Subject: New 10 kg robot arm for our dealers

Hello,

We make handling robots and sell them through dealers, who fit them beside lathes, presses and moulding machines. We need a floor-standing, six-axis arm. We expect to sell 1,000 a year.

It must carry 10 kg and reach 1,594 mm from the waist axis to the wrist centre. The load's centre of gravity may lie 150 mm in front of the tool flange and 50 mm off its axis. Axis speeds, from the waist outward, are 190, 173, 223, 250, 270 and 336 degrees per second. The waist must turn at least 300 degrees in all, and the wrist must bend at least 100 degrees each way. We want ±0.1 mm repeatability at the flange.

Dealers move the arm with a small workshop crane, so keep it under 170 kg without the cabinet. It stands in the middle of our 500 mm square pedestal plate, on four M16 anchors in a 300 mm square. Nothing on the base may overhang the plate. The tool side is ISO 9409-1-40-4-M6.

The air holds coolant mist and dust, so we need IP54. If power fails, the arm must hold its pose, and it must know its position afterwards without homing. If the controller fails, the waist, shoulder and elbow must be caught close to the ends of their ranges, even at full speed. Replaceable damage is acceptable then.

Our cabinet supplies 200 V motor power and 24 V. Its cable ends in a size 16B heavy-duty connector, whose housing takes four M4 screws on 103 by 32 mm. We also need one 4 mm air line from the base to the upper arm.

The arm should cost us no more than 7,000 dollars to build, without the cabinet. Dealers must be able to change a belt or a motor on site.

Regards,
Head of product

## Design

**What 10 kg at full stretch asks of each joint**

The worst holding case is the arm stretched level. With the load 150 mm beyond the flange, its lever is 1.71 m at the shoulder and 1.05 m at the elbow. I budget 27 kg for the lower arm, 17 for the elbow, 8 for the forearm and 3 for the wrist. These are estimates until castings are weighed.

- Shoulder: 9.81 × (27×0.3 + 17×0.71 + 8×1.2 + 3×1.5 + 10×1.71) = about 500 Nm.
- Elbow: 9.81 × (17×0.05 + 8×0.54 + 3×0.83 + 10×1.05) = about 180 Nm.
- Bend: 98 N × 0.245 m = 24 Nm, plus about 1 Nm for the wrist itself. Roll sees the same when the wrist is bent square.
- Twist: 98 N × 0.05 m = 5 Nm.

The waist carries no weight torque, only acceleration.

**Links that stand on their reducers**

Each link bolts straight to a bought reducer whose own main bearings carry it. Separate joint bearings would add machined seats and assembly work at every axis, and the cost target rules them out everywhere but at the wrist, where a second bearing steadies the fork's far side.

The lower arm stands on one side of the turntable. A forked arm would need a second shoulder bearing and would enclose the motor. The one-sided arm leaves motor and reducer on opposite faces of one cheek. The elbow then comes back across, so the forearm's axis lies only 25 mm from the waist's centre plane. With the wrist straight, a centred load passes about 20 mm from the middle of the shoulder bearings and tilts them little.

The elbow motor and reducer ride in the elbow. A push rod from the shoulder would save carrying their 7.2 kg, but that costs only 7.2 × 9.81 × 0.66 = 47 Nm. The rod would add pivots and limit the elbow's travel.

The links are 660 and 810 mm long, with the forearm raised 80 mm and the shoulder 120 mm forward. Reach is 120 + 660 + √(810² + 80²) = 1,594 mm.

**A waist with a hole through it**

A waist motor on the axis would block the cables, and a harness outside would sweep round the base. I put the motor 108 mm to the side. A 26-tooth pinion drives an 82-tooth gear on a hollow 32.54:1 reducer, 102.6:1 in all. The wires lie loose over 770 mm, in one open turn in the base and up through a fixed tube of 38 mm bore.

The gear pair belongs before the reducer. Its 0.2 mm of play on an 82 mm radius becomes 0.2/82/32.54 × 1,684 = 0.13 mm at the flange. After the reducer it would be 4.1 mm.

**Motors against loads**

Waist and shoulder each have the same type of 1.8 kW, 6 Nm motor. The shoulder's 121:1 cycloidal reducer gives 580 Nm rated for the 500 needed, and 1,500 Nm peak. The waist gives 1,225 Nm peak. Against an estimated 73 kg m² of arm and load at full stretch, leaving out the motor's rotor, that is 17 rad/s², or 0.2 s to full speed.

The elbow has 750 W through 108:1: 205 Nm rated for 180. Roll has 400 W, a 22:32 belt and a 50:1 strain-wave unit: 60 Nm for 25. Bend has 200 W and 100:1: 28 Nm for 25. Twist has 100 W and 80:1: 10 Nm for 5. At the requested speeds the large motors turn at up to 3,490 rpm (173 × 121 / 6), and the small ones at up to 4,500.

Friction carries the torque between reducer and link. At the shoulder, twelve M10 screws at 40 kN each grip with 12 × 40,000 × 0.12 × 0.056 = 3,200 Nm. A diamond pin only clocks the link, because a full round pin would fight the centring pilot.

**A slim wrist**

A bend motor on its own axis would stick out about 80 mm beyond the fork's cover. It lies across the fork's root instead, 110 mm back, and drives by belt. Roll is also belt-driven, which frees its centre for a tube of 16 mm bore, fixed to the forearm, and the 6.7 mm wrist harness. Both belt motors sit on slotted plates for tensioning. The twist motor fits inside the wrist body and drives its reducer directly.

**Iron below, aluminium above**

Base, turntable and lower arm are ductile iron. Iron is stiff and cheap, and most of this weight lies low or close to the shoulder. The lower arm is a closed box with 7 mm walls. Even the shoulder's 1,500 Nm peak makes only about 20 MPa in its slim part, 65 by 124 mm, so stiffness decides. An aluminium one of the same size would bend more than twice as far.

Elbow housing, forearm and wrist body are A356 aluminium, since the shoulder must lift them. The forearm's tube is 72 mm across at mid-length with a 5.5 mm wall, and the load alone makes under 4 MPa there.

At 1,000 a year, all six are sand cast on cores and milled only at seats. Castings carry 3 mm of machining stock and 1.5° of general draft. Three ABS covers are moulded and two fork covers die cast. Flat plates are laser cut, which needs no tooling.

**Stopping a runaway**

A polyurethane block under the turntable meets a steel post 166° each way. Inside it is a tough 20 mm steel pin. A full-speed crash carries about 370 J with the load at the flange, leaving out the motor's rotor. The pin yields at about 1,000 Nm of bending, so it absorbs this over 370/1,000 = 0.37 rad, or 21°, and is then renewed. A load 150 mm further out adds about 2°. A motor still driving at 1,225 Nm, against the pin's 3,700 Nm at the waist, makes it 23 × 3,700 / (3,700 − 1,225) = 34°. A hardened pin could snap. The shoulder has two polyurethane buffers, and the elbow a block on a hardened pin between two lugs. Neither has an energy sum yet. Blocks, lugs and the elbow's pin, which could snap too, must be worked out for a full-speed crash before release.

**Mist, power cuts and cables**

Lip seals and O-rings close the grease rooms, gaskets close the covers, and a plate closes the base's underside. Every motor has a spring-applied brake and a multi-turn encoder. Two lithium cells in the base keep the turn counts.

The connector faces up on the rear box. On the rear plate, its 73 mm hood would reach 273 mm behind the axis, and the pedestal ends at 250. The harness loops outside shoulder and elbow, where dealers can reach it. The air hose runs with it to a coupling on the elbow.

**Building and servicing it**

Tube and stop post go into the base first. The turntable, with its reducer, is lowered on and bolted from below, and the floor plate closes that access. Shoulder drive, lower arm, bench-built elbow and forearm follow. Harnesses are then drawn in and held by split glands, and the covers close last. Belts lie behind one elbow cover and one fork cover. The wrist harness runs through the roll belt's loop, but the hole of its split gland passes the plugs, so a new belt can go on.

**Check against the brief**

- Payload and its offset: met on rated torque, using estimated link masses; the tilting loads on the reducers' bearings are to be tested. Bend is tightest, 25 of 28 Nm.
- Reach: met, 1,594 mm. It needs the elbow at 84.4° of its 86°.
- Speeds: not shown yet. The ratios call for up to 3,490 rpm from the large motors and 4,500 from the small, but rated power and torque belong to about 3,000 rpm (1,800 W / 6 Nm = 300 rad/s). The makers must confirm each motor's top speed, and its torque there, before release.
- Travel: met, waist 330° and bend ±115°.
- Repeatability: to be tested. Waist gear play alone may take ±0.06 mm when the approach direction changes. A second encoder at the joint would remove it, at a cost.
- Mass: met, 150 kg.
- Pedestal: met. The base is 374 mm wide and reaches 187 mm forward and 226 mm back.
- Anchors, tool flange, connector, supply and air line: met, with four 18 mm holes in a 300 mm square, four M6 on a 40 mm circle, four M4 on 103 by 32 mm, 200 V and 24 V, and a 4 mm hose.
- IP54: to be tested. The lower arm's hub recesses stay open and will collect dirt, so they need covers, which aren't in the model yet.
- Holding the pose: brakes on all axes, holding torque to be tested. Position memory: met by encoders and cells.
- Stops: missed at shoulder and elbow with the shoulder more than 35° forward and the elbow low. Otherwise to be tested at full speed, with the motors driving. They are met 1° past the range at waist and elbow, and 2° past it at the shoulder. A full-speed crash crushes the blocks and bends the waist's pin.
- Site service: access met, with belts behind screwed covers and motors on screws. But taking off a motor or belt frees its joint from the brake, and the arm can fall on the fitter. So the service manual must have lower arm and forearm hung from the dealer's crane in round slings first, and the load taken off before work on roll, bend or twist.
- Cost: not costed. Quotes for drives, castings and assembly must be added up against the 7,000 dollars. One type of large motor for two axes, reducer bearings that carry the links, sand castings and single encoders serve it.

Two weak spots remain. With the shoulder more than 35° forward, the controller narrows the elbow's range to keep the wrist off the base, with a limit of its own for each tool. If the controller fails, shoulder or elbow can drive the wrist into the base before its own stop catches it. The lug that ends the elbow's downward travel must act sooner, at an angle to be worked out for the longest tool, which costs reach close to the base. The leads coiled round the bend axis must be tied at 245 to 250 mm of length. A few millimetres either way is estimated to kink them, so the first arm needs watching over the full bend.

The model that follows still lacks the moved lug and the covers for the hub recesses, and it can't be released without them.

design.py (build123d, millimetres) builds the pieces and their assembly, and ends with product, the parts list, where each made piece names the folder of its shop programs. Its other words: bodies: what moves as one, the first standing still; joins: how the copies of a body hold; joints: a tree, each at 0 in the pose drawn; couples: gears, screws, belts and cables; order: each copy with the way it comes from, and how far; show: about six seconds of the product at work; stands: false if it is held, hung or bolted down; mounted: what a wall, door or bench holds; yearly: how many are made in a year; spec: the ratings, loads, sizes and flows of such a product; drives: what moves each axis; tools: tool points with their payload; harnesses: wires and cables with their ends, holds and runs, cut to length. Part 1 of 4:

FILE: design.py
"""Six-axis industrial robot arm: 10 kg payload, 1,594 mm reach. It faces +y."""
import functools
import math
from bisect import bisect
from collections import namedtuple
from itertools import accumulate

from build123d import *


# ---------------------------------------------------------------- Axes
SHOULDER_Y, SHOULDER_Z = 120, 440
ARM_LENGTH = 660
ROLL_X, ROLL_Z = 25, 80  # the forearm's axis, from the elbow's
FOREARM_LENGTH = 810
FLANGE_Y = 90
DROOP = 3

ARM = Pos(0, SHOULDER_Y, SHOULDER_Z)
ELBOW = ARM * Pos(0, 0, ARM_LENGTH) * Rot(-DROOP, 0, 0)
FOREARM = ELBOW * Pos(ROLL_X, 0, ROLL_Z)
WRIST = FOREARM * Pos(0, FOREARM_LENGTH, 0)
RIGHT, LEFT, FRONT, REAR, UP, DOWN = (1, 0, 0), (-1, 0, 0), (0, 1, 0), (0, -1, 0), (0, 0, 1), (0, 0, -1)

# ---------------------------------------------------------------- Shop standards
STOCK = 3  # machining allowance on castings
DRAFT, BLEND = 1.5, 4
LEAD = 0.5  # lead-in chamfer
SLIP = 0.04  # a pilot's clearance, off the shaft
SEAT, FLOAT = 0.015, 0.01  # a bearing has one ring this tight, and the other this loose, so that it slides
SMALL_SEAT = 0.005  # k5, for bores up to 12
GASKET, GASKET_SEATED = 1, 0.8  # sheet rubber, free and under its cover
SPONGE, SPONGE_SEATED, COLLAR = 3, 2, 3  # closed-cell sponge under the covers that bend; a collar, this much wider than its screw, sets the squeeze
COVER_WALL = 3
PITCH = {3: 0.5, 4: 0.7, 5: 0.8, 6: 1, 8: 1.25, 10: 1.5, 12: 1.5, 25: 1.5}
CLEAR = {3: 3.4, 4: 4.5, 5: 5.5, 6: 6.6, 8: 9, 10: 11, 16: 18}
CORD, GROOVE_DEEP, GROOVE_WIDE = 2, 1.55, 2.7  # O-rings and their grooves
RING_LEAD, RING_LEAD_ANGLE, RING_STRETCH = 2, 30, 1.015  # the funnel of a bore that an O-ring enters, and the ring's stretch on its pilot
ZERO_PIN, ZERO_MARK, ZERO_TAB = 6, 4, 9  # at an axis's zero a gauge pin passes two holes (axes 1 to 3), or a bridge gauge drops into two (4 to 6)

# Machined features. "on" is the finished face, with its z pointing out of the metal.
Facing = namedtuple("Facing", "on size inner height", defaults=(0, STOCK + 1))  # size: a diameter, or width and height
Bore = namedtuple("Bore", "on d depth cored start fit funnel", defaults=(0, True, False))
Holes = namedtuple("Holes", "on points kind d depth through sink passage", defaults=(False, None, 0))  # kind: drill, ream, tap or spot; passage: how deep the tap drill goes on
# outside, inside: steps of (diameter, up to z) along the axis; flare: the chamfer of the bore; nose: the tip diameter and length of a cone that leads a lip seal on
Round = namedtuple("Round", "start outside inside flare nose", defaults=(LEAD, None))
FACING_CORNER = 10


def face(origin, out):
    """A face's plane. Its x is the piece's x; on faces that look left or right its y is up."""
    return Plane(origin, x_dir=(0, out[0], 0) if out[0] else RIGHT, z_dir=out)


def polar(radius, angle):
    return radius * math.cos(math.radians(angle)), radius * math.sin(math.radians(angle))


def ring(pcd, count, first=0):
    return [polar(pcd / 2, first + k * 360 / count) for k in range(count)]


def clusters(pcd, each, step, first):
    """Three groups of bolts, between the three cranks of a cycloidal reducer."""
    return [polar(pcd / 2, first + 120 * g + step * (k - (each - 1) / 2)) for g in range(3) for k in range(each)]


def corners(width, height, x=0, y=0):
    return [(x + i * width / 2, y + j * height / 2) for i, j in ((1, 1), (-1, 1), (-1, -1), (1, -1))]


def spots(on, points, lift=0):
    return [on.location * Pos(x, y, lift) for x, y in points]


def seen_from(on, other, points):
    """The points of the face other, as they lie on the face that mates with it."""
    return [tuple(on.to_local_coords(other.from_local_coords(p)))[:2] for p in points]


# ---------------------------------------------------------------- Bought drives
Motor = namedtuple("Motor", "frame flange stator brake length cap pilot pilot_high pcd screw shaft shaft_long")
MOTOR_110 = Motor(110, 12, 118, 162, 208, 74, 95, 5, 130, 8, 19, 55)
MOTOR_80 = Motor(80, 8, 104, 142, 170, 66, 70, 3, 90, 6, 19, 35)
MOTOR_60_LONG = Motor(60, 6, 76, 108, 130, 52, 50, 3, 70, 4, 14, 26)
MOTOR_60 = Motor(60, 6, 54, 82, 100, 52, 50, 3, 70, 4, 11, 24)
MOTOR_40 = Motor(40, 5, 52, 76, 92, 36, 30, 2.5, 46, 4, 8, 22)
Key = namedtuple("Key", "shaft wide proud")  # DIN 6885
MOTOR_KEY, ROLL_KEY, KEY_PLAY = Key(MOTOR_110.shaft, 6, 2.5), Key(30, 3, 1.2), 0.3
SHAFT_FLAT = 1
DRAW_BOLT, DRAW_BOLT_SINK, SHAFT_TAP = 6, (11, 6), 18  # draws an input gear onto the end of its motor shaft, which is tapped this deep

# z = 0 is the face that the case is bolted on. bearing: bore, outside, width and each place. dowel: place, diameter, length. o_ring: the bore of the ring in the output's face.
# The strain wave units are closed, and greased for life.
Reducer = namedtuple("Reducer", "case output input bearing bolts screw grip out_d out out_bolts out_screw dowel o_ring", defaults=(None,))
WAIST = Reducer(Round(-8, [(182, 0), (222, 68)], [(150.1, 68)]), Round(-8, [(150, 68.5), (176, 89)], [(72.1, 30.1), (50, 89)]), Round(-24, [(110, -14), (72, 30)], [(58, -18.5), (50, 30)]),
                (140, 180, 16, (2, 48)), ring(204, 16, 11.25), 8, 68, 176, 89, clusters(140, 4, 18, 30), 10, (polar(70, 90), 8, 20), 100)
SHOULDER = Reducer(Round(-22, [(150, 0), (183, 42)], [(128.1, 42)]), Round(-22, [(128, 42.5), (140, 48)], [(32.1, 8.1), (24.1, 48)]), Round(-42, [(32, 8), (18, 34), (24, 44)], []),
                   (116, 142, 12, (-18, 14)), ring(168, 16, 11.25), 8, 34, 140, 48, clusters(112, 4, 20, 30), 10, (polar(56, 210), 8, 20), 73)
ELBOW_DRIVE = Reducer(Round(-20, [(110, 0), (133, 24)], [(94.1, 24)]), Round(-20, [(94, 24.5), (104, 41)], [(24.1, 41)]), Round(-77, [(32, -30), (18, 27), (24, 35)], []),
                      (84, 102, 10, (-16, 11)), ring(122, 16, 11.25), 6, 24, 104, 41, clusters(80, 3, 24, 90), 8, (polar(40, 150), 8, 20), 56)
ROLL = Reducer(Round(-14, [(112, 0), (142, 28)], [(92.1, 10), (118.1, 28)]), Round(-14, [(92, 10.5), (118, 32)], [(54.1, 14.1), (24, 32)]), Round(-26, [(54, 14)], [(28, -22.5), (24, 14)]),
               (82, 106, 14, (-8,)), ring(130, 12, 15), 5, 22, 118, 32, ring(108, 6, 30), 6, (polar(38, 0), 6, 16))
BELT_BEARING, PILOT_BEARING = (12, 24, 6), (8, 16, 5)  # 6901 and 688: they carry the bend unit's wave generator, one on each side
BEND = Reducer(Round(-9.5, [(70, 0), (58, 9)], [(32, -4), (44.1, 9)]), Round(-3.5, [(44, 17)], [(30.1, 3.1), (PILOT_BEARING[1] + FLOAT, 15.1), (14, 16), (0, 17)]), Round(-4.5, [(30, 3)], [(MOTOR_60.shaft, 3)]),
               (38, 54, 7, (0,)), ring(64, 12, 15), 3, -9.5, 44, 17, ring(32, 6), 5, (polar(16, 90), 4, 10))
TWIST = Reducer(Round(-12, [(56, 0), (73, 8), (56, 18)], [(36.1, 18)]), Round(-10, [(36, 18), (31 - SLIP, 21)], [(20.1, -6.1), (26.1, 6.1), (0, 21)]), Round(-11, [(20, -6), (26, 6)], []),
                (30, 48, 8, (8,)), ring(65, 8, 22.5), 3, 8, 31, 21, ring(17, 6), 4, (polar(12, 90), 3, 8))
# The outputs whose pilots sit in milled recesses are clocked by diamond pins. Land: a share of the pin's diameter; flank: degrees; grip: the shank's interference (p6)
DIAMOND_PINNED, DIAMOND_LAND, DIAMOND_FLANK, DIAMOND_GRIP = (WAIST, SHOULDER, ELBOW_DRIVE, ROLL), 0.2, 30, 0.02
WAIST_RATIO, SHOULDER_RATIO, ELBOW_RATIO, ROLL_RATIO, BEND_RATIO, TWIST_RATIO = 32.54, 121, 108, 50, 100, 80
GEAR_BEARING = WRIST_BEARING = (60, 78, 10)  # 6812
SLIM_BEARING, TUBE_BEARING = (ROLL_KEY.shaft, 42, 7), (20, 27, 4)  # 6806 and 6704
TUBE_SEAL, INPUT_SEAL = (45, 62, 7), (32, 47, 7)  # DIN 3760
GLAND_THREAD = 25
TRUNK_D, UPPER_D, WRIST_D, LEADS_D = 15, 12.2, 6.7, 4.5  # the harness, from the base outward
CONDUIT_BORE, CONDUIT_D = 14, 19.2


def dowel_hole(floor, like, reducer):
    """In the floor that a reducer's output is bolted to; like is a face that looks the way the output does."""
    at, d, long = reducer.dowel
    return Holes(floor, seen_from(floor, like, [at]), "ream", d, long / 2)


def zero_hole(at, out, d=ZERO_MARK, depth=5, through=False):
    return Holes(face(at, out), [(0, 0)], "ream" if d == ZERO_PIN else "drill", d, depth, through)


# ---------------------------------------------------------------- Base
FOOT_PITCH, FOOT_R, FOOT_HIGH, SOLE_Z, PLATE_WAIST = 300, 37, 25, 5, 165
BASE_TOP, BASE_WALL, DECK_Z = 155, 9, 133
FLARE = [(159, 20), (128, 76), (115, BASE_TOP + STOCK)]
BOX_WIDE, BOX_HIGH, BOX_Z, BOX_REAR = 196, 142, 76, -195
BASE_DECK = face((0, 0, BASE_TOP), UP)
BASE_REAR = face((0, BOX_REAR, BOX_Z), REAR)
SOCKET_PAD = face((0, -168, 150), UP)
WAIST_SEAT = face((0, 0, 240), DOWN)
WAIST_OUT = WAIST_SEAT.offset(WAIST.out)
BASE_LEDGE = face((-78, -70, 42), DOWN)
Stop = namedtuple("Stop", "size screws screw grip tooth")  # a steel block; tooth: the width and height of what stands up from it
STOP_POST = Stop((90, 26, 56), [(-32, 0), (32, 0)], 10, 28, (18, 18))  # meets the waist stop at 166 degrees each way
POST_DOWEL, POST_DOWELS = (10, 30), [(-12, 0), (12, 0)]  # they take the blow in shear
Bumper = namedtuple("Bumper", "size corner pin cells", defaults=((),))  # a polyurethane block, pushed over a steel pin (diameter, length); cells: hollows that let it give
WAIST_STOP, ELBOW_STOP = Bumper((40, 26, 42), 3, (20, 90), [(-15, 0), (15, 0)]), Bumper((30, 30, 20), 12, (16, 40))
BUMPER_SKIN, BUMPER_GRIP, PIN_GRIP = 3, 0.4, 0.02  # over the pin's end, the block's interference on it, and the elbow pin's (m6) in its seat
# The waist's pin is tough, not hard. It takes up a crash at full speed (370 J) by bending 21 degrees at 1,000 Nm, and is then renewed; post and seat are the stronger.
STOP_PIN = Round(0, [(WAIST_STOP.pin[0] - SLIP, WAIST_STOP.pin[1])], [])
STOP_PIN_HOLE = Holes(Plane.XY.offset(WAIST_STOP.pin[1]), [(0, 0)], "tap", 6, 9)
STOP_X, STOP_Y, STOP_CORNER = 16, 125, 1
STOP_PAD = face((-STOP_X, -STOP_Y - 2, BASE_TOP), UP)
BRACKET_HOLES, BRACKET_WIDE, BRACKET_TIE, BRACKET_THICK = [(0, 0), (16, 0)], 18, 72, 4
WAIST_ZERO_Y = -131
# The land over the tube's collar centres the descending reducer before the nose meets the seal. The seal's track is hardened and ground.
WAIST_TUBE = Round(129, [(45 - SLIP, 144), (54, 147), (48.4, 163), (46.4, 284), (TUBE_SEAL[0], 300)], [(38, 300)], 1, (41.6, 3.6))

ANCHOR_HOLES = Holes(face((0, 0, FOOT_HIGH), UP), corners(FOOT_PITCH, FOOT_PITCH), "drill", CLEAR[16], FOOT_HIGH + STOCK, True)
FOOT_PIN_HOLES = Holes(face((0, 0, FOOT_HIGH - 2), UP), corners(238, 238), "drill", 8, FOOT_HIGH - SOLE_Z, True)  # hold the casting on the mill
WAIST_OUT_HOLES = Holes(face((0, 0, DECK_Z), DOWN), WAIST.out_bolts, "drill", CLEAR[10], 18, True, (18, 2))
REAR_PLATE_HOLES = Holes(BASE_REAR, corners(172, 120), "tap", 5, 13)
SOCKET_HOLES = Holes(SOCKET_PAD, corners(103, 32), "tap", 4, 13, True)  # heavy-duty housing, size 16B
POST_HOLES = Holes(STOP_PAD, STOP_POST.screws, "tap", STOP_POST.screw, 20)
POST_DOWEL_HOLES = Holes(STOP_PAD, POST_DOWELS, "ream", POST_DOWEL[0], POST_DOWEL[1] / 2)
BASE_EARTH_HOLE = Holes(BASE_REAR.offset(-14), [(78, 30)], "tap", 5, 11, False, (16, 2))
FLOOR_HOLES = Holes(face((0, 0, SOLE_Z), DOWN), ring(316, 6), "tap", 4, 8)
BASE_BRACKET_HOLES = Holes(BASE_LEDGE, BRACKET_HOLES, "tap", 5, 10)
WAIST_DRAIN_HOLE = Holes(Plane((*polar(116, 30), 144), z_dir=(*polar(1, 30), 0)), [(0, 0)], "tap", 8, 12, passage=84)  # from the sump under the reducer
BASE_CUTS = [
    *[Facing(face((x, y, 0), DOWN), 2 * FOOT_R + 8) for x, y in ANCHOR_HOLES.points],
    Facing(BASE_LEDGE.shift_origin(BASE_LEDGE.origin + Vector(4, 0, 0)), (56, 30)), BASE_BRACKET_HOLES, WAIST_OUT_HOLES, FLOOR_HOLES,
    Facing(BASE_DECK, 304, 36), Bore(BASE_DECK, WAIST.out_d, 4, 36), Bore(BASE_DECK, 80, 11, 36, 4, False), Bore(BASE_DECK, 45, 23, 36, 11),
    dowel_hole(BASE_DECK.offset(-4), WAIST_OUT, WAIST),
    POST_HOLES, POST_DOWEL_HOLES, Holes(ANCHOR_HOLES.on, ANCHOR_HOLES.points, "spot", 32, 1.6),
    Facing(SOCKET_PAD, (132, 54)), Facing(SOCKET_PAD.offset(-15), (84, 35), 0, 15), SOCKET_HOLES,
    Facing(BASE_REAR, (BOX_WIDE + 14, BOX_HIGH + 14), 90), REAR_PLATE_HOLES, BASE_EARTH_HOLE]

REAR_PLATE_THICK = 3
PLATE_SPACER = (5.3, REAR_PLATE_HOLES.d + COLLAR, SPONGE_SEATED)
REAR_INSIDE = BASE_REAR.offset(SPONGE_SEATED)
REAR_OUTSIDE = REAR_INSIDE.offset(REAR_PLATE_THICK)
BATTERY_X, BATTERY_COVER = -17, (138, 94, 24)
BATTERY_COVER_SCREWS = corners(124, 80)
HOLDER_SIZE, HOLDER_SCREWS, CELL_PITCH = (58, 44, 16), [(-15, 0), (15, 0)], 24
AIR_INLET, EARTH_POINT, LEAD_HOLE, AIR_HOLE = (71, 6), (6, 34), (30, 29), 12.2  # the earth screw's head lies under the battery cover
EARTH_NUT, EARTH_RING = 4.7, 0.8
BACKUP_POINT, BACKUP_FLANGE, BACKUP_SCREWS, BACKUP_BARREL = (71, -34), (26, 2), corners(19, 19), (14, 9)  # flange: wide, thick; barrel: diameter, depth behind it
BOARD_SIZE, BOARD_AT, BOARD_SCREWS, BOARD_LIFT, BOARD_THICK = (124, 56), (-12, -10), corners(114, 46), 7, 1.6

# ---------------------------------------------------------------- Turntable
RIM_R, RIM_TOP, DRUM_R, TABLE_TOP = 124, 255, 113, 305
EAR_REACH, EAR_Y, EAR_WIDE, EAR_Z, EAR_THICK = 160, 65, 18, 242, 14
MODULE, GEAR_TEETH, PINION_TEETH, BACKLASH, GEAR_WIDE = 2, 82, 26, 0.1, 14
PINION_X = -MODULE * (GEAR_TEETH + PINION_TEETH) / 2
PEDESTAL_R, MOTOR_PAD, MOTOR_PAD_Z = 39, 118, 325
CHEEK_R, CHEEK_LEFT, CHEEK_RIGHT, RIB_LEFT = 113, -8, 40, 24
WAIST_MOTOR_PAD = face((PINION_X, 0, 345), UP)
SHOULDER_MOTOR_PAD = face((-10, SHOULDER_Y, SHOULDER_Z), LEFT)
SHOULDER_SEAT = face((42, SHOULDER_Y, SHOULDER_Z), RIGHT)
CHEEK_FACE = face((CHEEK_RIGHT, SHOULDER_Y, SHOULDER_Z), RIGHT)
RIB_GLAND = face((CHEEK_RIGHT - 2, -18, 358), RIGHT)
NECK_R, NECK_BORE, NECK_STEP, NECK_TOP = 28, 42, 304, 313  # the boss over the waist tube
GROMMET_BORE, GROMMET_BEAD, GROMMET_RIM, GROMMET_FLOOR = 30, 3, 4, 2
SHOULDER_RANGE, SHOULDER_OVERRUN, SHOULDER_ZERO_R = (-95, 70), 2, 124
LUG_REAR, LUG_FRONT = 18, 38  # the faces of the lower arm's lug, from its centre line
BUFFER_SIZE, BUFFER_R = (28, 16, 34), 123  # a solid pad: wide, thick, long
BUFFER_FOOT, BUFFER_FLOOR, BUFFER_SCREWS = 16, 5, [(-7, 9), (7, 9)]  # its foot lies by the cheek, out of the lug's way
BUFFER_REACH = BUFFER_FOOT + BUFFER_SIZE[2]
BUFFER_SECTION = [(2, 0), (BUFFER_REACH, 0), (BUFFER_REACH, BUFFER_SIZE[1]), (BUFFER_FOOT, BUFFER_SIZE[1]), (BUFFER_FOOT, BUFFER_FLOOR), (2, BUFFER_FLOOR)]
BUFFER_FOOT_HOLES = Holes(Plane.XY.offset(BUFFER_FLOOR), BUFFER_SCREWS, "drill", CLEAR[5], BUFFER_FLOOR, True)
# The face of each bracket on the cheek, and the side that its buffer lies on. The lug meets each squarely, 2 degrees past the range.
BUFFER_SEATS = [(Rot(0, 0, 90 + limit - side * SHOULDER_OVERRUN) * Pos(BUFFER_R, -side * (lug + BUFFER_SIZE[1])), side)
                for limit, lug, side in ((SHOULDER_RANGE[1], LUG_REAR, -1), (SHOULDER_RANGE[0], LUG_FRONT, 1))]
BUFFERS = [CHEEK_FACE.location * seat * Rot(0, 0, 90 + 90 * side) * Rot(90 - DRAFT, 0, 0) for seat, side in BUFFER_SEATS]


def pin_seat(on, bumper):
    d, long = bumper.pin
    return Holes(on, [(0, 0)], "ream", d, long - bumper.size[2] + BUMPER_SKIN)


EAR_HOLES = Holes(face((0, 0, EAR_Z), DOWN), corners(2 * EAR_REACH - EAR_WIDE, 2 * EAR_Y), "drill", CLEAR[6], EAR_THICK, True)
WAIST_CASE_HOLES = Holes(WAIST_SEAT, WAIST.bolts, "tap", 8, 14)
STOP_HOLE = pin_seat(face((STOP_X, STOP_Y, WAIST_SEAT.origin.Z), DOWN), WAIST_STOP)
WAIST_MOTOR_HOLES = Holes(WAIST_MOTOR_PAD, ring(MOTOR_110.pcd, 4, 45), "tap", 8, 20, True)
SHOULDER_MOTOR_HOLES = Holes(SHOULDER_MOTOR_PAD, ring(MOTOR_110.pcd, 4, 45), "tap", 8, 16)
SHOULDER_CASE_HOLES = Holes(SHOULDER_SEAT, SHOULDER.bolts, "tap", 8, 19)
BUFFER_HOLES = [Holes(Plane(place), BUFFER_SCREWS, "tap", 5, 13) for place in BUFFERS]
WAIST_GREASE_HOLE = Holes(face((62, -48, TABLE_TOP), UP), [(0, 0)], "tap", 6, 24, True, (14, 2))
WAIST_VENT_HOLE = WAIST_GREASE_HOLE._replace(points=[(6, 88)])  # lets the air out of the gear room
SHOULDER_DRAIN_HOLE = Holes(SHOULDER_MOTOR_PAD, [(-64, 0)], "tap", 6, 10, passage=27)  # the grease leaves behind the reducer, beside the motor
TURNTABLE_CUTS = [
    Facing(WAIST_SEAT, 316, 166), Bore(WAIST_SEAT, 182, 9, 166, funnel=True), Bore(WAIST_SEAT, 96, 41, 34, 37, False), Bore(WAIST_SEAT, GEAR_BEARING[1] + FLOAT, 52, 34, 41),
    Bore(WAIST_SEAT, TUBE_SEAL[1], 59, 34, 52), Bore(WAIST_SEAT, 47, NECK_STEP - WAIST_SEAT.origin.Z, 34, 59, False),
    Bore(face((0, 0, NECK_STEP), DOWN), NECK_BORE, NECK_TOP - NECK_STEP + 1, 34, 0, False), WAIST_CASE_HOLES, STOP_HOLE, EAR_HOLES,
    zero_hole((0, WAIST_ZERO_Y, WAIST_SEAT.origin.Z), DOWN, ZERO_PIN, 16, True),
    Facing(WAIST_MOTOR_PAD, (MOTOR_PAD + 8, MOTOR_PAD + 8), 40), Bore(WAIST_MOTOR_PAD, MOTOR_110.pilot, 6, 58), WAIST_MOTOR_HOLES,
    WAIST_GREASE_HOLE, WAIST_VENT_HOLE, zero_hole(CHEEK_FACE.from_local_coords((0, SHOULDER_ZERO_R)), RIGHT, ZERO_PIN, 10, True),
    Facing(SHOULDER_SEAT, 190, 140), Bore(SHOULDER_SEAT, 150, 23, 140, funnel=True), Bore(SHOULDER_SEAT, INPUT_SEAL[1], 36, 34, 27), Bore(SHOULDER_SEAT, 40, 48, 34, 36, False), SHOULDER_CASE_HOLES,
    Holes(RIB_GLAND.offset(2), [(0, 0)], "tap", GLAND_THREAD, CHEEK_RIGHT - RIB_LEFT, True, (38, 2)),
    Facing(SHOULDER_MOTOR_PAD, 166, 34), Bore(SHOULDER_MOTOR_PAD, MOTOR_110.pilot, 6, 34), SHOULDER_MOTOR_HOLES, SHOULDER_DRAIN_HOLE]

CENTRE_GEAR = Round(-5, [(58 - SLIP, 0), (MODULE * (GEAR_TEETH + 2), GEAR_WIDE), (65, 17), (GEAR_BEARING[0] + SEAT, 27)], [(50, 27)])
GEAR_HOLES = Holes(face((0, 0, GEAR_WIDE), UP), ring(96, 6), "drill", CLEAR[5], GEAR_WIDE, True, (10, 5.5))
PINION_Z = WAIST_SEAT.origin.Z - WAIST.input.start - 0.5
PINION_SEAT = WAIST_MOTOR_PAD.origin.Z - MOTOR_110.shaft_long - PINION_Z  # the floor of its bore is drawn against the end of the motor's shaft
PINION_RELIEF_D, PINION_RELIEF_WIDE = 26, 4  # the keyway and the ground bore run out into this groove
PINION = Round(0, [(MODULE * (PINION_TEETH + 2), 15), (38, 56)], [(0, PINION_SEAT), (PINION_RELIEF_D, PINION_SEAT + PINION_RELIEF_WIDE), (MOTOR_110.shaft, 56)])
PINION_HOLE = Holes(face((0, 0, 0), DOWN), [(0, 0)], "drill", CLEAR[DRAW_BOLT], PINION_SEAT, True, DRAW_BOLT_SINK)

# ---------------------------------------------------------------- Lower arm, from the shoulder's axis
HUB_R, HEAD_R, ARM_WALL = 88, 69, 7
# height, inner face, outer face, half depth between the hubs
ARM_ROWS = [(-88, 91, 140, 0), (-40, 91, 161, 0), (0, 91, 175, 88), (55, 94, 191, 84), (105, 106, 200, 76), (160, 119, 206, 70), (260, 130, 213, 64),
            (350, 136, 215, 61), (450, 137, 211, 60), (540, 134, 199, 62), (610, 130, 185, 67), (660, 129, 172, 69), (729, 129, 150, 0)]
ARM_LUG, ARM_PADS = (62, 110, 137), [(115, 212), (540, 206)]  # lug: tip, from, to; dress pads: height, face
ELBOW_ZERO_R, ELBOW_STOP_R = 78, 112
HUB_FACE, HEAD_FACE = face((86, 0, 0), LEFT), face((125, 0, ARM_LENGTH), LEFT)
HUB_FLOOR, HEAD_FLOOR = face((108, 0, 0), RIGHT), face((143, 0, ARM_LENGTH), RIGHT)
HUB_RECESS, HEAD_RECESS = 140, 104
HUB_LEDGE = Plane((138, 0, 6), x_dir=UP, z_dir=RIGHT)
HEAD_LEDGE = Plane((HEAD_FLOOR.origin.X, 0, ARM_LENGTH - 26), x_dir=DOWN, z_dir=RIGHT)
ARM_STOP_PAD = Plane((108, 0, ARM_LENGTH - ELBOW_STOP_R), x_dir=UP, z_dir=LEFT)
ELBOW_STOP_HOLE = pin_seat(ARM_STOP_PAD, ELBOW_STOP)
SHOULDER_OUT_HOLES = Holes(HUB_FLOOR, SHOULDER.out_bolts, "drill", CLEAR[10], 18, True)
ELBOW_OUT_HOLES = Holes(HEAD_FLOOR, ELBOW_DRIVE.out_bolts, "drill", CLEAR[8], 14, True)
HUB_BRACKET_HOLES, HEAD_BRACKET_HOLES = (Holes(on, BRACKET_HOLES, "tap", 5, 8.5) for on in (HUB_LEDGE, HEAD_LEDGE))
ARM_GREASE_HOLES = [Holes(on.offset(STOCK), [at], "tap", 6, depth, True) for on, at, depth in ((HUB_LEDGE, (-17, -9), 19), (HEAD_LEDGE, (-26, 0), 12))]  # the inlets
ARM_EARTH_HOLE = Holes(HUB_LEDGE, [(-2, 19)], "tap", 5, 8.5)
ARM_CUTS = [
    Facing(HUB_FACE, 2 * HUB_R + 8, 44), Bore(HUB_FACE, SHOULDER.out_d, 4, 44), dowel_hole(HUB_FACE.offset(-4), HUB_FLOOR, SHOULDER),
    Facing(HEAD_FACE, 2 * HEAD_R + 8, 36), Bore(HEAD_FACE, ELBOW_DRIVE.out_d, 4, 36), dowel_hole(HEAD_FACE.offset(-4), HEAD_FLOOR, ELBOW_DRIVE),
    Facing(ARM_STOP_PAD, 48), ELBOW_STOP_HOLE, ARM_EARTH_HOLE,
    zero_hole((ARM_LUG[0], 0, SHOULDER_ZERO_R), LEFT, ZERO_PIN, 10), zero_hole(HEAD_FACE.from_local_coords((0, ELBOW_ZERO_R)), LEFT, ZERO_PIN, 12, True),
    Facing(HUB_FLOOR, HUB_RECESS - 4, -84), Facing(HUB_LEDGE.shift_origin((HUB_LEDGE.origin.X, 0, 20)), (48, 62)), Facing(HEAD_FLOOR, HEAD_RECESS - 2, -28),
    SHOULDER_OUT_HOLES, ELBOW_OUT_HOLES, HUB_BRACKET_HOLES, HEAD_BRACKET_HOLES,
    *[cut for z, x in ARM_PADS for cut in (Facing(face((x, 0, z), RIGHT), (66, 34), 0, 9), Holes(face((x, 0, z), RIGHT), [(-12, 0), (12, 0)], "tap", 5, 7))]]

# ---------------------------------------------------------------- Elbow housing, from the elbow's axis
ELBOW_WALL = 7
DRUM = [(0, 0, 94), (58, 88, 40)]  # circles in y and z that the drum's outline runs round
PEAR = [(-45, 85, 40), (62, 83, 38), (62, 122, 38), (40, 152, 38), (4, 152, 38)]  # and those of the roll housing, in x and z
DRUM_END, COLLAR_END, PEAR_FRONT = 106, 121, 122
CAP_FACE, ELBOW_MOTOR_PAD, ELBOW_SEAT = face((-108, 0, 0), LEFT), face((6, 0, 0), LEFT), face((88, 0, 0), RIGHT)
ROLL_SEAT = face((ROLL_X, 140, ROLL_Z), FRONT)
BELT_COVER_FACE, BULKHEAD, BULKHEAD_THICK = face((0, -70, 0), REAR), face((ROLL_X, -60, ROLL_Z), REAR), 11
HATCH_FACE, HATCH_SIZE, HATCH_THICK, AIR_OUTLET = face((14, -97, -4), REAR), (108, 66, 26), 2, (36, 0)
ELBOW_GLAND = face((112, 0, 110), RIGHT)
LOAD_PAD, LOAD_PAD_SIZE = face((19, 30, 194), UP), (96, 140)
# The forearm's rise above level. Its 160 degrees end, with the stop, before the rolled fork can reach the turntable's cheek.
# With the shoulder more than 35 degrees forward, the controller narrows them, to keep fork and flange off the base.
ELBOW_RANGE, ELBOW_OVERRUN, ELBOW_LUG_THICK = (-74, 86), 1, 24
ELBOW_LUGS = [(Rot(0, 0, -90 - limit + side * ELBOW_OVERRUN) * Pos(0, side * ELBOW_STOP.size[1] / 2), side) for limit, side in zip(ELBOW_RANGE, (1, -1))]  # each lug's face, and the side that it lies on
CAP_SCREWS = [polar(86, 10), polar(86, -55), polar(86, -120), polar(86, 180), (-76, 114), polar(86, 62)]
BELT_COVER_SCREWS = [(-58, 56), (74, 56), (90, 132), (65, 169), (-16, 175), (-62, 115)]
CAP_RISE = [(0, 0), (30, 8), (55, 18), (70, 28), (77, 38)]  # height and inset of each section
BELT_COVER_RISE = [(0, 0), (18, 4), (36, 11), (48, 20), (54, 31)]
ROLL_CENTRES, BELT_PITCH, BELT_WIDE, BELT_BACK, PITCH_LINE = 67, 5, 9, 1.7, 0.57  # HTD 5M
ROLL_MOTOR_PAD = BULKHEAD.shift_origin(BULKHEAD.origin + Vector(0, 0, ROLL_CENTRES))
PULLEY_RELIEF = Facing(BULKHEAD, 60, 30, BULKHEAD.origin.Y - BELT_COVER_FACE.origin.Y + STOCK)  # keeps the cast wall and its gasket off the roll pulley and its belt
MOTOR_PLATE_THICK, SLOT_TRAVEL = 4, 3
ROLL_PLATE_SLOTS = corners(82, 18, 0, -13)
LUG_HOLES = Holes(face((DRUM_END - 2, 0, 0), RIGHT), [polar(108, 0)], "drill", 6, ELBOW_LUG_THICK, True)  # holds the casting on the mill
SIDE_PORT = Holes(face((101, 62, 98), RIGHT), [(0, 0)], "tap", 6, 8, True)  # holds the casting on the mill and is then plugged
ELBOW_CASE_HOLES = Holes(ELBOW_SEAT, ELBOW_DRIVE.bolts, "tap", 6, 13)
ELBOW_MOTOR_HOLES = Holes(ELBOW_MOTOR_PAD, ring(MOTOR_80.pcd, 4, 45), "tap", 6, 14)
CAP_HOLES = Holes(CAP_FACE, CAP_SCREWS, "tap", 4, 11)
BELT_COVER_HOLES = Holes(BELT_COVER_FACE, BELT_COVER_SCREWS, "tap", 4, 11)
ROLL_CASE_HOLES = Holes(ROLL_SEAT, ROLL.bolts, "tap", 5, 15)
TEST_PORT = Holes(face((ROLL_X, PEAR_FRONT, 168), FRONT), [(0, 0)], "tap", 6, 8, True, (12, 1))
ROLL_PLATE_HOLES = Holes(ROLL_MOTOR_PAD, ROLL_PLATE_SLOTS, "tap", 4, BULKHEAD_THICK, True)
SPLIT_GLAND_HOLE = Holes(BULKHEAD, [(-60, 0)], "tap", GLAND_THREAD, BULKHEAD_THICK, True, (38, 2))
HATCH_HOLES = Holes(HATCH_FACE, corners(62, 50), "tap", 4, 8)
ELBOW_DRAIN_HOLE = Holes(face((60, DRUM[0][2], -10), FRONT), [(0, 0)], "tap", 6, 12, False, (14, 2), 53)  # the grease leaves behind the reducer
GUARD_HOLES = Holes(Plane(ELBOW_MOTOR_PAD.origin + Vector(0, 0, 47), x_dir=UP, z_dir=LEFT), [(0, -12), (0, 12)], "tap", 5, 10)
ELBOW_EARTH_HOLES = Holes(ELBOW_MOTOR_PAD, [(48, -10), (48, 10)], "tap", 4, 9)
ELBOW_CUTS = [
    Facing(face((COLLAR_END, 0, 0), RIGHT), 184, 130), Bore(face((COLLAR_END, 0, 0), RIGHT), 140, 33, 102, 0, False), Bore(ELBOW_SEAT, 110, 21, 88, funnel=True),
    Bore(ELBOW_SEAT, INPUT_SEAL[1], 68, 34, 60), ELBOW_CASE_HOLES,
    zero_hole((COLLAR_END, 0, ELBOW_ZERO_R), RIGHT, ZERO_PIN, 10), zero_hole((ROLL_X + 74, 132, ROLL_Z), RIGHT),
    Holes(ELBOW_GLAND.offset(STOCK), [(0, 0)], "tap", GLAND_THREAD, 22, True, (38, STOCK)),
    Facing(CAP_FACE.shift_origin(CAP_FACE.origin + Vector(0, 2, 17)), (204, 234), 90), CAP_HOLES,
    Facing(ELBOW_MOTOR_PAD, 116, 34), Bore(ELBOW_MOTOR_PAD, MOTOR_80.pilot, 4, 34), Bore(ELBOW_MOTOR_PAD, 40, 15, 34, 4, False), ELBOW_MOTOR_HOLES, GUARD_HOLES, ELBOW_EARTH_HOLES,
    Facing(ROLL_SEAT, 160, 102), Bore(ROLL_SEAT, 112, 26, 102), ROLL_CASE_HOLES, TEST_PORT, ELBOW_DRAIN_HOLE,
    Facing(BELT_COVER_FACE.shift_origin(BELT_COVER_FACE.origin + Vector(9, 0, 124)), (200, 160), 0, 16), BELT_COVER_HOLES,
    Facing(ROLL_MOTOR_PAD.shift_origin(ROLL_MOTOR_PAD.origin - Vector(0, 0, 11)), (104, 46)), PULLEY_RELIEF,
    Bore(BULKHEAD, SLIM_BEARING[1] + FLOAT, BULKHEAD_THICK + 1, 30), ROLL_PLATE_HOLES, SPLIT_GLAND_HOLE,
    Facing(HATCH_FACE, (120, 78)), Facing(HATCH_FACE.offset(-16), (94, 34), 0, 16), HATCH_HOLES,
    Facing(LOAD_PAD, (108, 154), 0, 6), Holes(LOAD_PAD, corners(80, 100), "tap", 6, 10)]

ROLL_SHAFT_REAR = -84
ROLL_SHAFT = Round(0, [(SLIM_BEARING[0] + SEAT, 31), (32, 193), (54, 198), (28 - SLIP, 201)], [(TUBE_BEARING[1] - SEAT, TUBE_BEARING[2]), (24, 201)], 0.3)
ROLL_SHAFT_HOLES = Holes(face((0, 0, ROLL_SHAFT.outside[2][1]), UP), ring(46, 4, 45), "drill", CLEAR[4], 5, True)
KEY_SEAT, ROLL_KEY_LONG = face((ROLL_KEY.shaft / 2 + ROLL_KEY.proud - ROLL_KEY.wide, 0, 11), RIGHT), 10
ROLL_TUBE = (16, TUBE_BEARING[0] - FLOAT, 283)  # bore, outside, length. It stands on the collar's shoulder, and its far end runs in the shaft's bearing
TUBE_COLLAR = Round(-30, [(28, -5), (60 - SLIP, 0)], [(ROLL_TUBE[0], -26), (TUBE_BEARING[0] + SLIP, 0)])
ROLL_SPACER = Round(0, [(34, 7.5)], [(SLIM_BEARING[0] + 0.1, 7.5)])  # between the pulley and the bearing's inner ring
Pulley = namedtuple("Pulley", "teeth bore key", defaults=(None,))  # without a key, its set screw bears on a flat
ROLL_PULLEY, ROLL_MOTOR_PULLEY, BEND_PULLEY = Pulley(32, SLIM_BEARING[0] + SLIP, ROLL_KEY), Pulley(22, MOTOR_60_LONG.shaft), Pulley(18, MOTOR_60.shaft)
PULLEY_WIDE, PULLEY_RIM, PULLEY_GROOVE, PULLEY_GROOVE_DEEP = 10, 1.5, 3.3, 2.1

# ---------------------------------------------------------------- Forearm, along its own axis from the elbow
ROOT_FACE, ROOT_R, ROOT_THICK = face((0, 169, 0), REAR), 69, 13
TUBE = [(43, 182), (38.5, 250), (36, 400), (35, 590)]  # radius, y
TUBE_WALL = 5.5
RIB_CREST = [(178, 62), (205, 55), (245, 50), (310, 46), (440, 43), (570, 42), (625, 36)]  # y, radius
NECK_ROWS = [(560, 32, 32, 2), (590, 37, 36, 2.1), (620, 44, 39, 2.5), (650, 54, 41, 3.2), (675, 60, 42, 4), (700, 62, 42, 5)]  # y, half width, half height, fullness
BEND_CENTRES = 110
CHEEK = [(0, 0, 52), (-115, 0, 46)]  # circles in y and z, from the wrist's centre
FORK_HALF, FORK_GAP, FORK_DEEP, FORK_FLOOR, FORK_RIM = 66, 39.5, 72, 48, 5
FORK_COVER_SCREWS = [(33, 33), (33, -33), (-52, 44), (-52, -44), (-148, 24), (-148, -24)]
FORK_COVER_RISE, FORK_COVER_WALL = [(0, 0), (4, 0.6), (8, 3), (10, 7)], 2
BEND_SEAT = face((-FORK_FLOOR, FOREARM_LENGTH, 0), RIGHT)
BELT_FLOOR, WIRE_FLOOR = face((-FORK_FLOOR, FOREARM_LENGTH, 0), LEFT), face((FORK_FLOOR, FOREARM_LENGTH, 0), RIGHT)
BEND_MOTOR_PAD = face((-FORK_FLOOR, FOREARM_LENGTH - BEND_CENTRES, 0), LEFT)
BEND_PLATE_SLOTS = [(-44, 22), (-44, -22), (38, 0)]
FORK_SIDES = [Plane((side * FORK_HALF, FOREARM_LENGTH, 0), x_dir=FRONT, z_dir=(side, 0, 0)) for side in (1, -1)]
WRIST_BEARING_FACE = WIRE_FLOOR.offset(2)
# The bend shaft carries pulley and wave generator on flats. Its bearings stand between a lip of the plate on the reducer's back and a shoulder in the reducer's output.
BEND_SHAFT = Round(-24, [(MOTOR_60.shaft - SLIP, -12.5), (BELT_BEARING[0] + SMALL_SEAT, -5.5), (14.5, BEND.input.start), (MOTOR_60.shaft - SLIP, 10), (PILOT_BEARING[0] + SMALL_SEAT, 15)], [])
BEND_SHAFT_FLATS = [(BEND_SHAFT.start, -13), (BEND.input.start, 10)]
BEARING_PLATE = Round(-12.5, [(74, BEND.case.start), (BEND.case.inside[0][0] - SLIP, -5.5)], [(21, -11.5), (BELT_BEARING[1] + FLOAT, -5.5)], 0.3)
BEARING_PLATE_HOLES, COUNTERSINK = Holes(face((0, 0, BEARING_PLATE.start), DOWN), BEND.bolts, "drill", CLEAR[BEND.screw], 3, True), 2.24 * BEND.screw
# Each root screw bears on a hardened washer, on a cast pad that a side cutter faces from the flange's edge.
ROOT_PAD, ROOT_PAD_HIGH, ROOT_WASHER = 15, 2, (6.4, 14, 2.5)
ROOT_HOLES = Holes(ROOT_FACE.offset(-3), ROLL.out_bolts, "drill", CLEAR[6], ROOT_THICK + ROOT_PAD_HIGH - 3, True)
ROOT_SEATS = face(ROOT_HOLES.on.offset(-ROOT_HOLES.depth).origin, FRONT)
FORK_COVER_HOLES = [Holes(on, FORK_COVER_SCREWS, "tap", 3, 8) for on in FORK_SIDES]
BEND_CASE_HOLES = Holes(BELT_FLOOR, BEND.bolts, "tap", 3, 9, True)
BEND_PLATE_HOLES = Holes(BEND_MOTOR_PAD, BEND_PLATE_SLOTS, "tap", 4, 10, True)
TIE_MOUNT_HOLES = Holes(WIRE_FLOOR, [(-135, 24), (-56, 27)], "tap", 4, 10, True)
FOREARM_EARTH_HOLES = Holes(WIRE_FLOOR, [(-70, -26), (-60, -6)], "tap", 4, 10, True, (12, 1))
FORK_ZERO_HOLE = zero_hole((-44, FOREARM_LENGTH, CHEEK[0][2]), UP)
FOREARM_CUTS = [
    *[Facing(on.shift_origin(on.origin - Vector(0, 55, 0)), (228, 114), 50) for on in FORK_SIDES], *FORK_COVER_HOLES,
    Facing(BELT_FLOOR, 76, 50), *[Facing(BEND_MOTOR_PAD.shift_origin(BEND_MOTOR_PAD.origin + Vector(0, y, 0)), size) for y, size in ((12, (88, 68)), (-30, (30, 26)))],
    Bore(BELT_FLOOR, BEND.case.outside[1][0], 10, 50), BEND_CASE_HOLES, BEND_PLATE_HOLES,
    Facing(WRIST_BEARING_FACE, 83, 60), Bore(WRIST_BEARING_FACE, WRIST_BEARING[1] + FLOAT, 11.5, 66), TIE_MOUNT_HOLES, FOREARM_EARTH_HOLES, zero_hole((ROOT_R, 175, 0), RIGHT),
    Facing(ROOT_FACE, 2 * ROOT_R + 8, 50), Bore(ROOT_FACE, ROLL.out_d, 3, 50), Bore(ROOT_FACE, 60, 8, 50, 3), ROOT_HOLES, dowel_hole(ROOT_HOLES.on, face((0, 0, 0), FRONT), ROLL)]

# ---------------------------------------------------------------- Wrist, from its centre
WRIST_SIDE = [(0, 0, 45), (-54, 19, 12), (-54, -19, 12)]
WRIST_HALF, NOSE_R = 38, 37
TWIST_SEAT = face((0, 52, 0), FRONT)
WRIST_LEFT, WRIST_RIGHT = face((-WRIST_HALF, 0, 0), LEFT), face((WRIST_HALF, 0, 0), RIGHT)
MOTOR_POCKET = (43, 46, -60)  # wide, high, its floor
BEND_OUT_HOLES = Holes(face((2 - MOTOR_POCKET[0] / 2, 0, 0), RIGHT), BEND.out_bolts, "drill", CLEAR[5], 11.5, True, (9, 7))
# The trunnion turns with the wrist. Before it goes in, its seat gives a straight way to the screws of the bend reducer's output.
TRUNNION_PILOT, TRUNNION_LONG = 42, 14
TRUNNION = Round(-4, [(TRUNNION_PILOT - SLIP, 0), (WRIST_BEARING[0] + SEAT, 12), (64, TRUNNION_LONG)], [(24, TRUNNION_LONG)], 2)
TRUNNION_HOLES = Holes(WRIST_RIGHT, ring(51, 4, 45), "tap", 4, 8)
TRUNNION_FLANGE_HOLES = Holes(Plane.XY.offset(TRUNNION_LONG), TRUNNION_HOLES.points, "drill", CLEAR[4], TRUNNION_LONG, True)
LEAD_TIE_ANGLE = 0
LEAD_TIE_HOLE = Holes(TRUNNION_FLANGE_HOLES.on, [polar(21, LEAD_TIE_ANGLE)], "tap", 4, 8)
WRIST_EARTH_HOLE = LEAD_TIE_HOLE._replace(points=[polar(21, LEAD_TIE_ANGLE - 90)], depth=9)
WRIST_ZERO_HOLES = [zero_hole((-28, 0, 44), UP), zero_hole((0, 44, NOSE_R), UP)]
TWIST_CASE_HOLES = Holes(TWIST_SEAT, TWIST.bolts, "tap", 3, 9)
WRIST_CUTS = [
    Facing(WRIST_LEFT, 76), Bore(WRIST_LEFT, BEND.out_d, 7, 0), dowel_hole(WRIST_LEFT.offset(-7), WRIST_RIGHT, BEND),
    Facing(WRIST_RIGHT, 76, 28), Bore(WRIST_RIGHT, TRUNNION_PILOT, 19, 34), BEND_OUT_HOLES, TRUNNION_HOLES,
    Facing(TWIST_SEAT, 84, 40), Bore(TWIST_SEAT, 56, 28, 40), TWIST_CASE_HOLES]
ADAPTER = Round(0, [(56 - SLIP, 6)], [(MOTOR_40.pilot, 6)])
ADAPTER_HOLES = [Holes(face((0, 0, 0), DOWN), ring(49, 4), "drill", CLEAR[3], 6, True), Holes(face((0, 0, 0), DOWN), ring(MOTOR_40.pcd, 4, 45), "tap", 4, 6, True)]
TOOL_FLANGE, TOOL_RECESS = Round(-19, [(50, 0)], []), Bore(Plane.XY, 25, 7, 0)  # ISO 9409-1-40-4-M6
FLANGE_BACK = face((0, 0, TOOL_FLANGE.start), DOWN)
TWIST_OUT_HOLES = Holes(Plane.XY.offset(-TOOL_RECESS.depth), TWIST.out_bolts, "drill", CLEAR[4], 10, True, (7.5, 4))
FLANGE_ZERO_HOLE = zero_hole((0, -25, -14.5), REAR)

FLANGE_CUTS = [TOOL_RECESS, Holes(Plane.XY, ring(40, 4, 45), "tap", 6, 10), Holes(Plane.XY, [(0, -20)], "ream", 6, 8), TWIST_OUT_HOLES,
               Bore(FLANGE_BACK, TWIST.out_d, 2, 0), dowel_hole(FLANGE_BACK.offset(-2), Plane.XY, TWIST)]


# ================================================================ Sketches and features
def polygon(on, points):
    """A sketch through (x, y) corners; a third number rounds that corner."""
    with BuildSketch(on) as drawn:
        Polygon(*[p[:2] for p in points], align=None)
        for x, y, radius in (p for p in points if len(p) == 3):
            fillet(drawn.vertices().sort_by_distance((x, y, 0))[0], radius)
    return drawn.sketch


def oblong(on, width, height, radius=0, at=((0, 0),)):
    with BuildSketch(on) as drawn, Locations(*at):
        RectangleRounded(width, height, radius) if radius else Rectangle(width, height)
    return drawn.sketch


def discs(on, d, at=((0, 0),)):
    with BuildSketch(on) as drawn, Locations(*at):
        Circle(d / 2)
    return drawn.sketch


def hexagon(on, flats):
    with BuildSketch(on) as drawn:
        RegularPolygon(flats / 2, 6, major_radius=False)
    return drawn.sketch


def wrapped(on, circles, inset=0):
    """The outline of a band pulled round (x, y, radius) circles, which are listed anticlockwise."""
    pairs = list(zip(circles, circles[1:] + circles[:1]))
    normals = [math.degrees(math.atan2(b[1] - a[1], b[0] - a[0]) - math.acos((a[2] - b[2]) / math.dist(a[:2], b[:2]))) for a, b in pairs]
    rim = lambda circle, angle: Vector(circle[:2]) + Vector(polar(circle[2] - inset, angle))
    with BuildSketch(on) as drawn:
        with BuildLine():
            for (a, b), this, following in zip(pairs, normals, normals[1:] + normals[:1]):
                Line(rim(a, this), rim(b, this))
                ThreePointArc(rim(b, this), rim(b, this + (following - this) % 360 / 2), rim(b, following))
        make_face()
    return drawn.sketch


def upright(on):
    """The plane of a profile that is revolved about on's z."""
    return Plane(on.origin, x_dir=on.x_dir, z_dir=-on.y_dir)


def turned(profile, on=Plane.XY, mode=Mode.ADD):
    revolve(polygon(upright(on), profile), Axis(on.origin, on.z_dir), mode=mode)


def rod(on, d, start, end, mode=Mode.ADD, draft=0):
    """A round boss or hollow along on's z; with draft it narrows toward its end."""
    turned([(0, start), (d / 2, start), (d / 2 - abs(end - start) * math.tan(math.radians(draft)), end), (0, end)], on, mode)


def sleeve(on, bore, d, start, end, mode=Mode.ADD):
    turned([(bore / 2, start), (d / 2, start), (d / 2, end), (bore / 2, end)], on, mode)


def contour(start, steps, way, lead=LEAD):
    """The (radius, z) line of a stepped shaft (way 1) or bore (way -1), with a chamfer on each proud corner."""
    line, z = [], start
    for k, (d, end) in enumerate(steps):
        before, after = ((d - steps[j][0]) * way if 0 <= j < len(steps) else math.inf for j in (k - 1, k + 1))
        line += [(d / 2 - way * lead, z), (d / 2, z + lead)] if d and before > 3 * lead else [(d / 2, z)]
        line += [(d / 2, end - lead), (d / 2 - way * lead, end)] if d and after > 3 * lead else [(d / 2, end)]
        z = end
    return line


def outer_contour(sizes):
    line, (d, end) = contour(sizes.start, sizes.outside, 1), sizes.outside[-1]
    return [*line[:-2], (d / 2, end - sizes.nose[1]), (sizes.nose[0] / 2, end)] if sizes.nose else line


def stepped(sizes, on=Plane.XY):
    bore = contour(sizes.start, sizes.inside, -1, sizes.flare) or [(0, sizes.start), (0, sizes.outside[-1][1])]
    turned(outer_contour(sizes) + bore[::-1], on)


def pilot_drill(holes):
    """The drill that goes first, and how deep its full diameter goes."""
    if holes.kind == "tap":
        return round(holes.d - PITCH[holes.d] + 0.01, 1), holes.passage or holes.depth + (2.5 if holes.through else 3) * PITCH[holes.d]
    if holes.kind == "ream":
        return holes.d - 0.2, holes.depth + 1
    return holes.d, holes.depth + 0.5 * holes.through


def hole_profile(holes):
    d, deep = pilot_drill(holes)
    sink_d, sink_deep = holes.sink or (holes.d, 0)
    line = [(0, 1), (sink_d / 2, 1)] + ([(sink_d / 2, -sink_deep), (holes.d / 2, -sink_deep)] if holes.sink else [])
    if d != holes.d:
        full = deep - 0.25 if holes.through else holes.depth
        line += [(holes.d / 2, -full), (d / 2, -full)]
    return line + [(d / 2, -deep), (0, -deep - (holes.kind != "spot") * d / 2 * math.tan(math.radians(20)))]


def cutter_path(cut):
    """The solids that one machined feature takes away."""
    if isinstance(cut, Holes):
        profile, places = hole_profile(cut), spots(cut.on, cut.points)
    elif isinstance(cut, Bore):
        r, top = cut.d / 2, -cut.start
        deep, slope = (RING_LEAD, math.tan(math.radians(RING_LEAD_ANGLE))) if cut.funnel else (LEAD, 1)
        mouth = [(r, top - deep), (r + (deep + 0.2) * slope, top + 0.2)] if cut.fit else [(r, top + 0.2)]
        profile, places = [(0, -cut.depth), (r, -cut.depth), *mouth, (0, top + 0.2)], [cut.on.location]
    elif isinstance(cut.size, tuple):
        return [extrude(oblong(cut.on, *cut.size, FACING_CORNER), cut.height, mode=Mode.PRIVATE)]
    else:  # a negative inner diameter is a boss that stays
        boss, r = max(-cut.inner, 0) / 2, cut.size / 2
        profile, places = [(boss, 0), (r, 0), (r, cut.height), (boss, cut.height)], [cut.on.location]
    tool = revolve(polygon(Plane.XZ, profile), Axis.Z, mode=Mode.PRIVATE)
    return [place * tool for place in places]


def machine(cuts):
    """Takes faces, then bores, then holes out of the piece that is being built."""
    for kind in (Facing, Bore, Holes):
        if tools := [tool for cut in cuts if isinstance(cut, kind) for tool in cutter_path(cut)]:
            add(tools, mode=Mode.SUBTRACT)


def section(on, left, right, half, fullness):
    """A link's cross-section, left to right along on's x, with draft to both sides of that line. Fullness 2 is an ellipse, 6 nearly square."""
    middle, wide, edges = (left + right) / 2, (right - left) / 2, []
    for high in (half, -half):
        lean = math.tan(math.radians(DRAFT)) * half
        turns = [k * math.pi / 400 for k in range(401)]
        rise = [abs(math.sin(t)) ** (2 / fullness) if 0 < k < 400 else 0 for k, t in enumerate(turns)]
        fine = [Vector(middle + (wide - lean * r) * math.copysign(abs(math.cos(t)) ** (2 / fullness), math.cos(t)), high * r) for t, r in zip(turns, rise)]
        run = [0, *accumulate((b - a).length for a, b in zip(fine, fine[1:]))]
        marks = [(bisect(run, s := run[-1] * k / 16) - 1, s) for k in range(1, 16)]
        points = [fine[0], *(fine[i] + (fine[i + 1] - fine[i]) * ((s - run[i]) / (run[i + 1] - run[i])) for i, s in marks), fine[-1]]
        ways = [Vector(-lean, way * high).normalized() * (run[-1] / 16) for way in (1, -1)]
        edges.append(Edge.make_spline(points, ways, parameters=list(range(17)), scale=False))
    return on * Face(Wire(edges))


def faired(rows, at):
    """The row at a place between the given ones, on a smooth curve through them."""
    k = min(max(bisect([r[0] for r in rows], at) - 1, 0), len(rows) - 2)
    before, a, b, after = rows[max(k - 1, 0)], rows[k], rows[k + 1], rows[min(k + 2, len(rows) - 1)]
    step = b[0] - a[0]
    t = (at - a[0]) / step
    return [(1 + 2 * t) * (1 - t) ** 2 * a[i] + t * t * (3 - 2 * t) * b[i]
            + step * t * (1 - t) * ((1 - t) * (b[i] - before[i]) / (b[0] - before[0]) - t * (after[i] - a[i]) / (after[0] - a[0])) for i in range(1, len(a))]


def drafted(sketch, way, forward, back=0):
    """An extrusion that narrows to both sides of the parting, in which its sketch lies."""
    for sheet in sketch.faces():
        sheet = sheet if sheet.normal_at().dot(Vector(way)) > 0 else -sheet
        for side, amount in ((sheet, forward), (-sheet, back)):
            if amount:
                extrude(side, amount, taper=DRAFT)


# ================================================================ Castings: skin and room as cast, then the machined piece
def flare(offset, bottom, top):
    """The base's bell in half section, moved outward by offset."""
    points = [(r + offset, z) for r, z in FLARE]
    with BuildSketch(Plane.XZ) as drawn:
        with BuildLine():
            ThreePointArc(*points)
            Polyline(points[2], (0, points[2][1]), (0, bottom), (points[0][0] + 1, bottom), points[0])
        make_face()
        with Locations((0, top)):
            Rectangle(400, 400, align=(Align.CENTER, Align.MAX), mode=Mode.INTERSECT)
    return drawn.sketch


@functools.cache
def base_skin():
    foot = Vector(FOOT_PITCH / 2, FOOT_PITCH / 2)
    toe = [foot + Vector(polar(FOOT_R, a)) for a in (-18, 45, 108)]
    with BuildPart() as skin:
        with BuildSketch(Plane.XY.offset(SOLE_Z)):  # four feet, with hollow sides between them
            with BuildLine():
                for turn in range(0, 360, 90):
                    a, b, c, waist, onward = (p.rotate(Axis.Z, turn) for p in (*toe, Vector(0, PLATE_WAIST), toe[0].rotate(Axis.Z, 90)))
                    ThreePointArc(a, b, c)
                    ThreePointArc(c, waist, onward)
            make_face()
        extrude(amount=FOOT_HIGH - SOLE_Z - 2, taper=2)
        for x, y in ANCHOR_HOLES.points:
            rod(face((x, y, SOLE_Z), DOWN), 2 * FOOT_R - 2, 0, SOLE_Z + STOCK, draft=3)
            rod(face((x, y, FOOT_HIGH), UP), 2 * FOOT_R - 4, -3, 0, draft=30)
        revolve(flare(0, SOLE_Z, BASE_TOP + STOCK), Axis.Z)
        fillet(skin.edges(Select.NEW), BLEND)
        revolve(flare(3, SOLE_Z, BASE_TOP - 4).rotate(Axis.Z, 76), Axis.Z, 28)  # the raised band at the front
        side, roof = BOX_WIDE / 2, BOX_Z + BOX_HIGH / 2
        extrude(polygon(Plane.XZ, [(side + 2, SOLE_Z), (side - 1, roof, 10), (1 - side, roof, 10), (-side - 2, SOLE_Z)]), STOCK - BOX_REAR, REAR)
        fillet(skin.edges(Select.NEW), BLEND - 1)
        extrude(oblong(SOCKET_PAD.offset(-4), 118, 46, 5), 4 + STOCK, taper=3)
        extrude(oblong(STOP_PAD.offset(-10), STOP_POST.size[0] + 6, 48, 6, [(0, 10.5)]), 10 + STOCK, taper=3)
    return skin.part
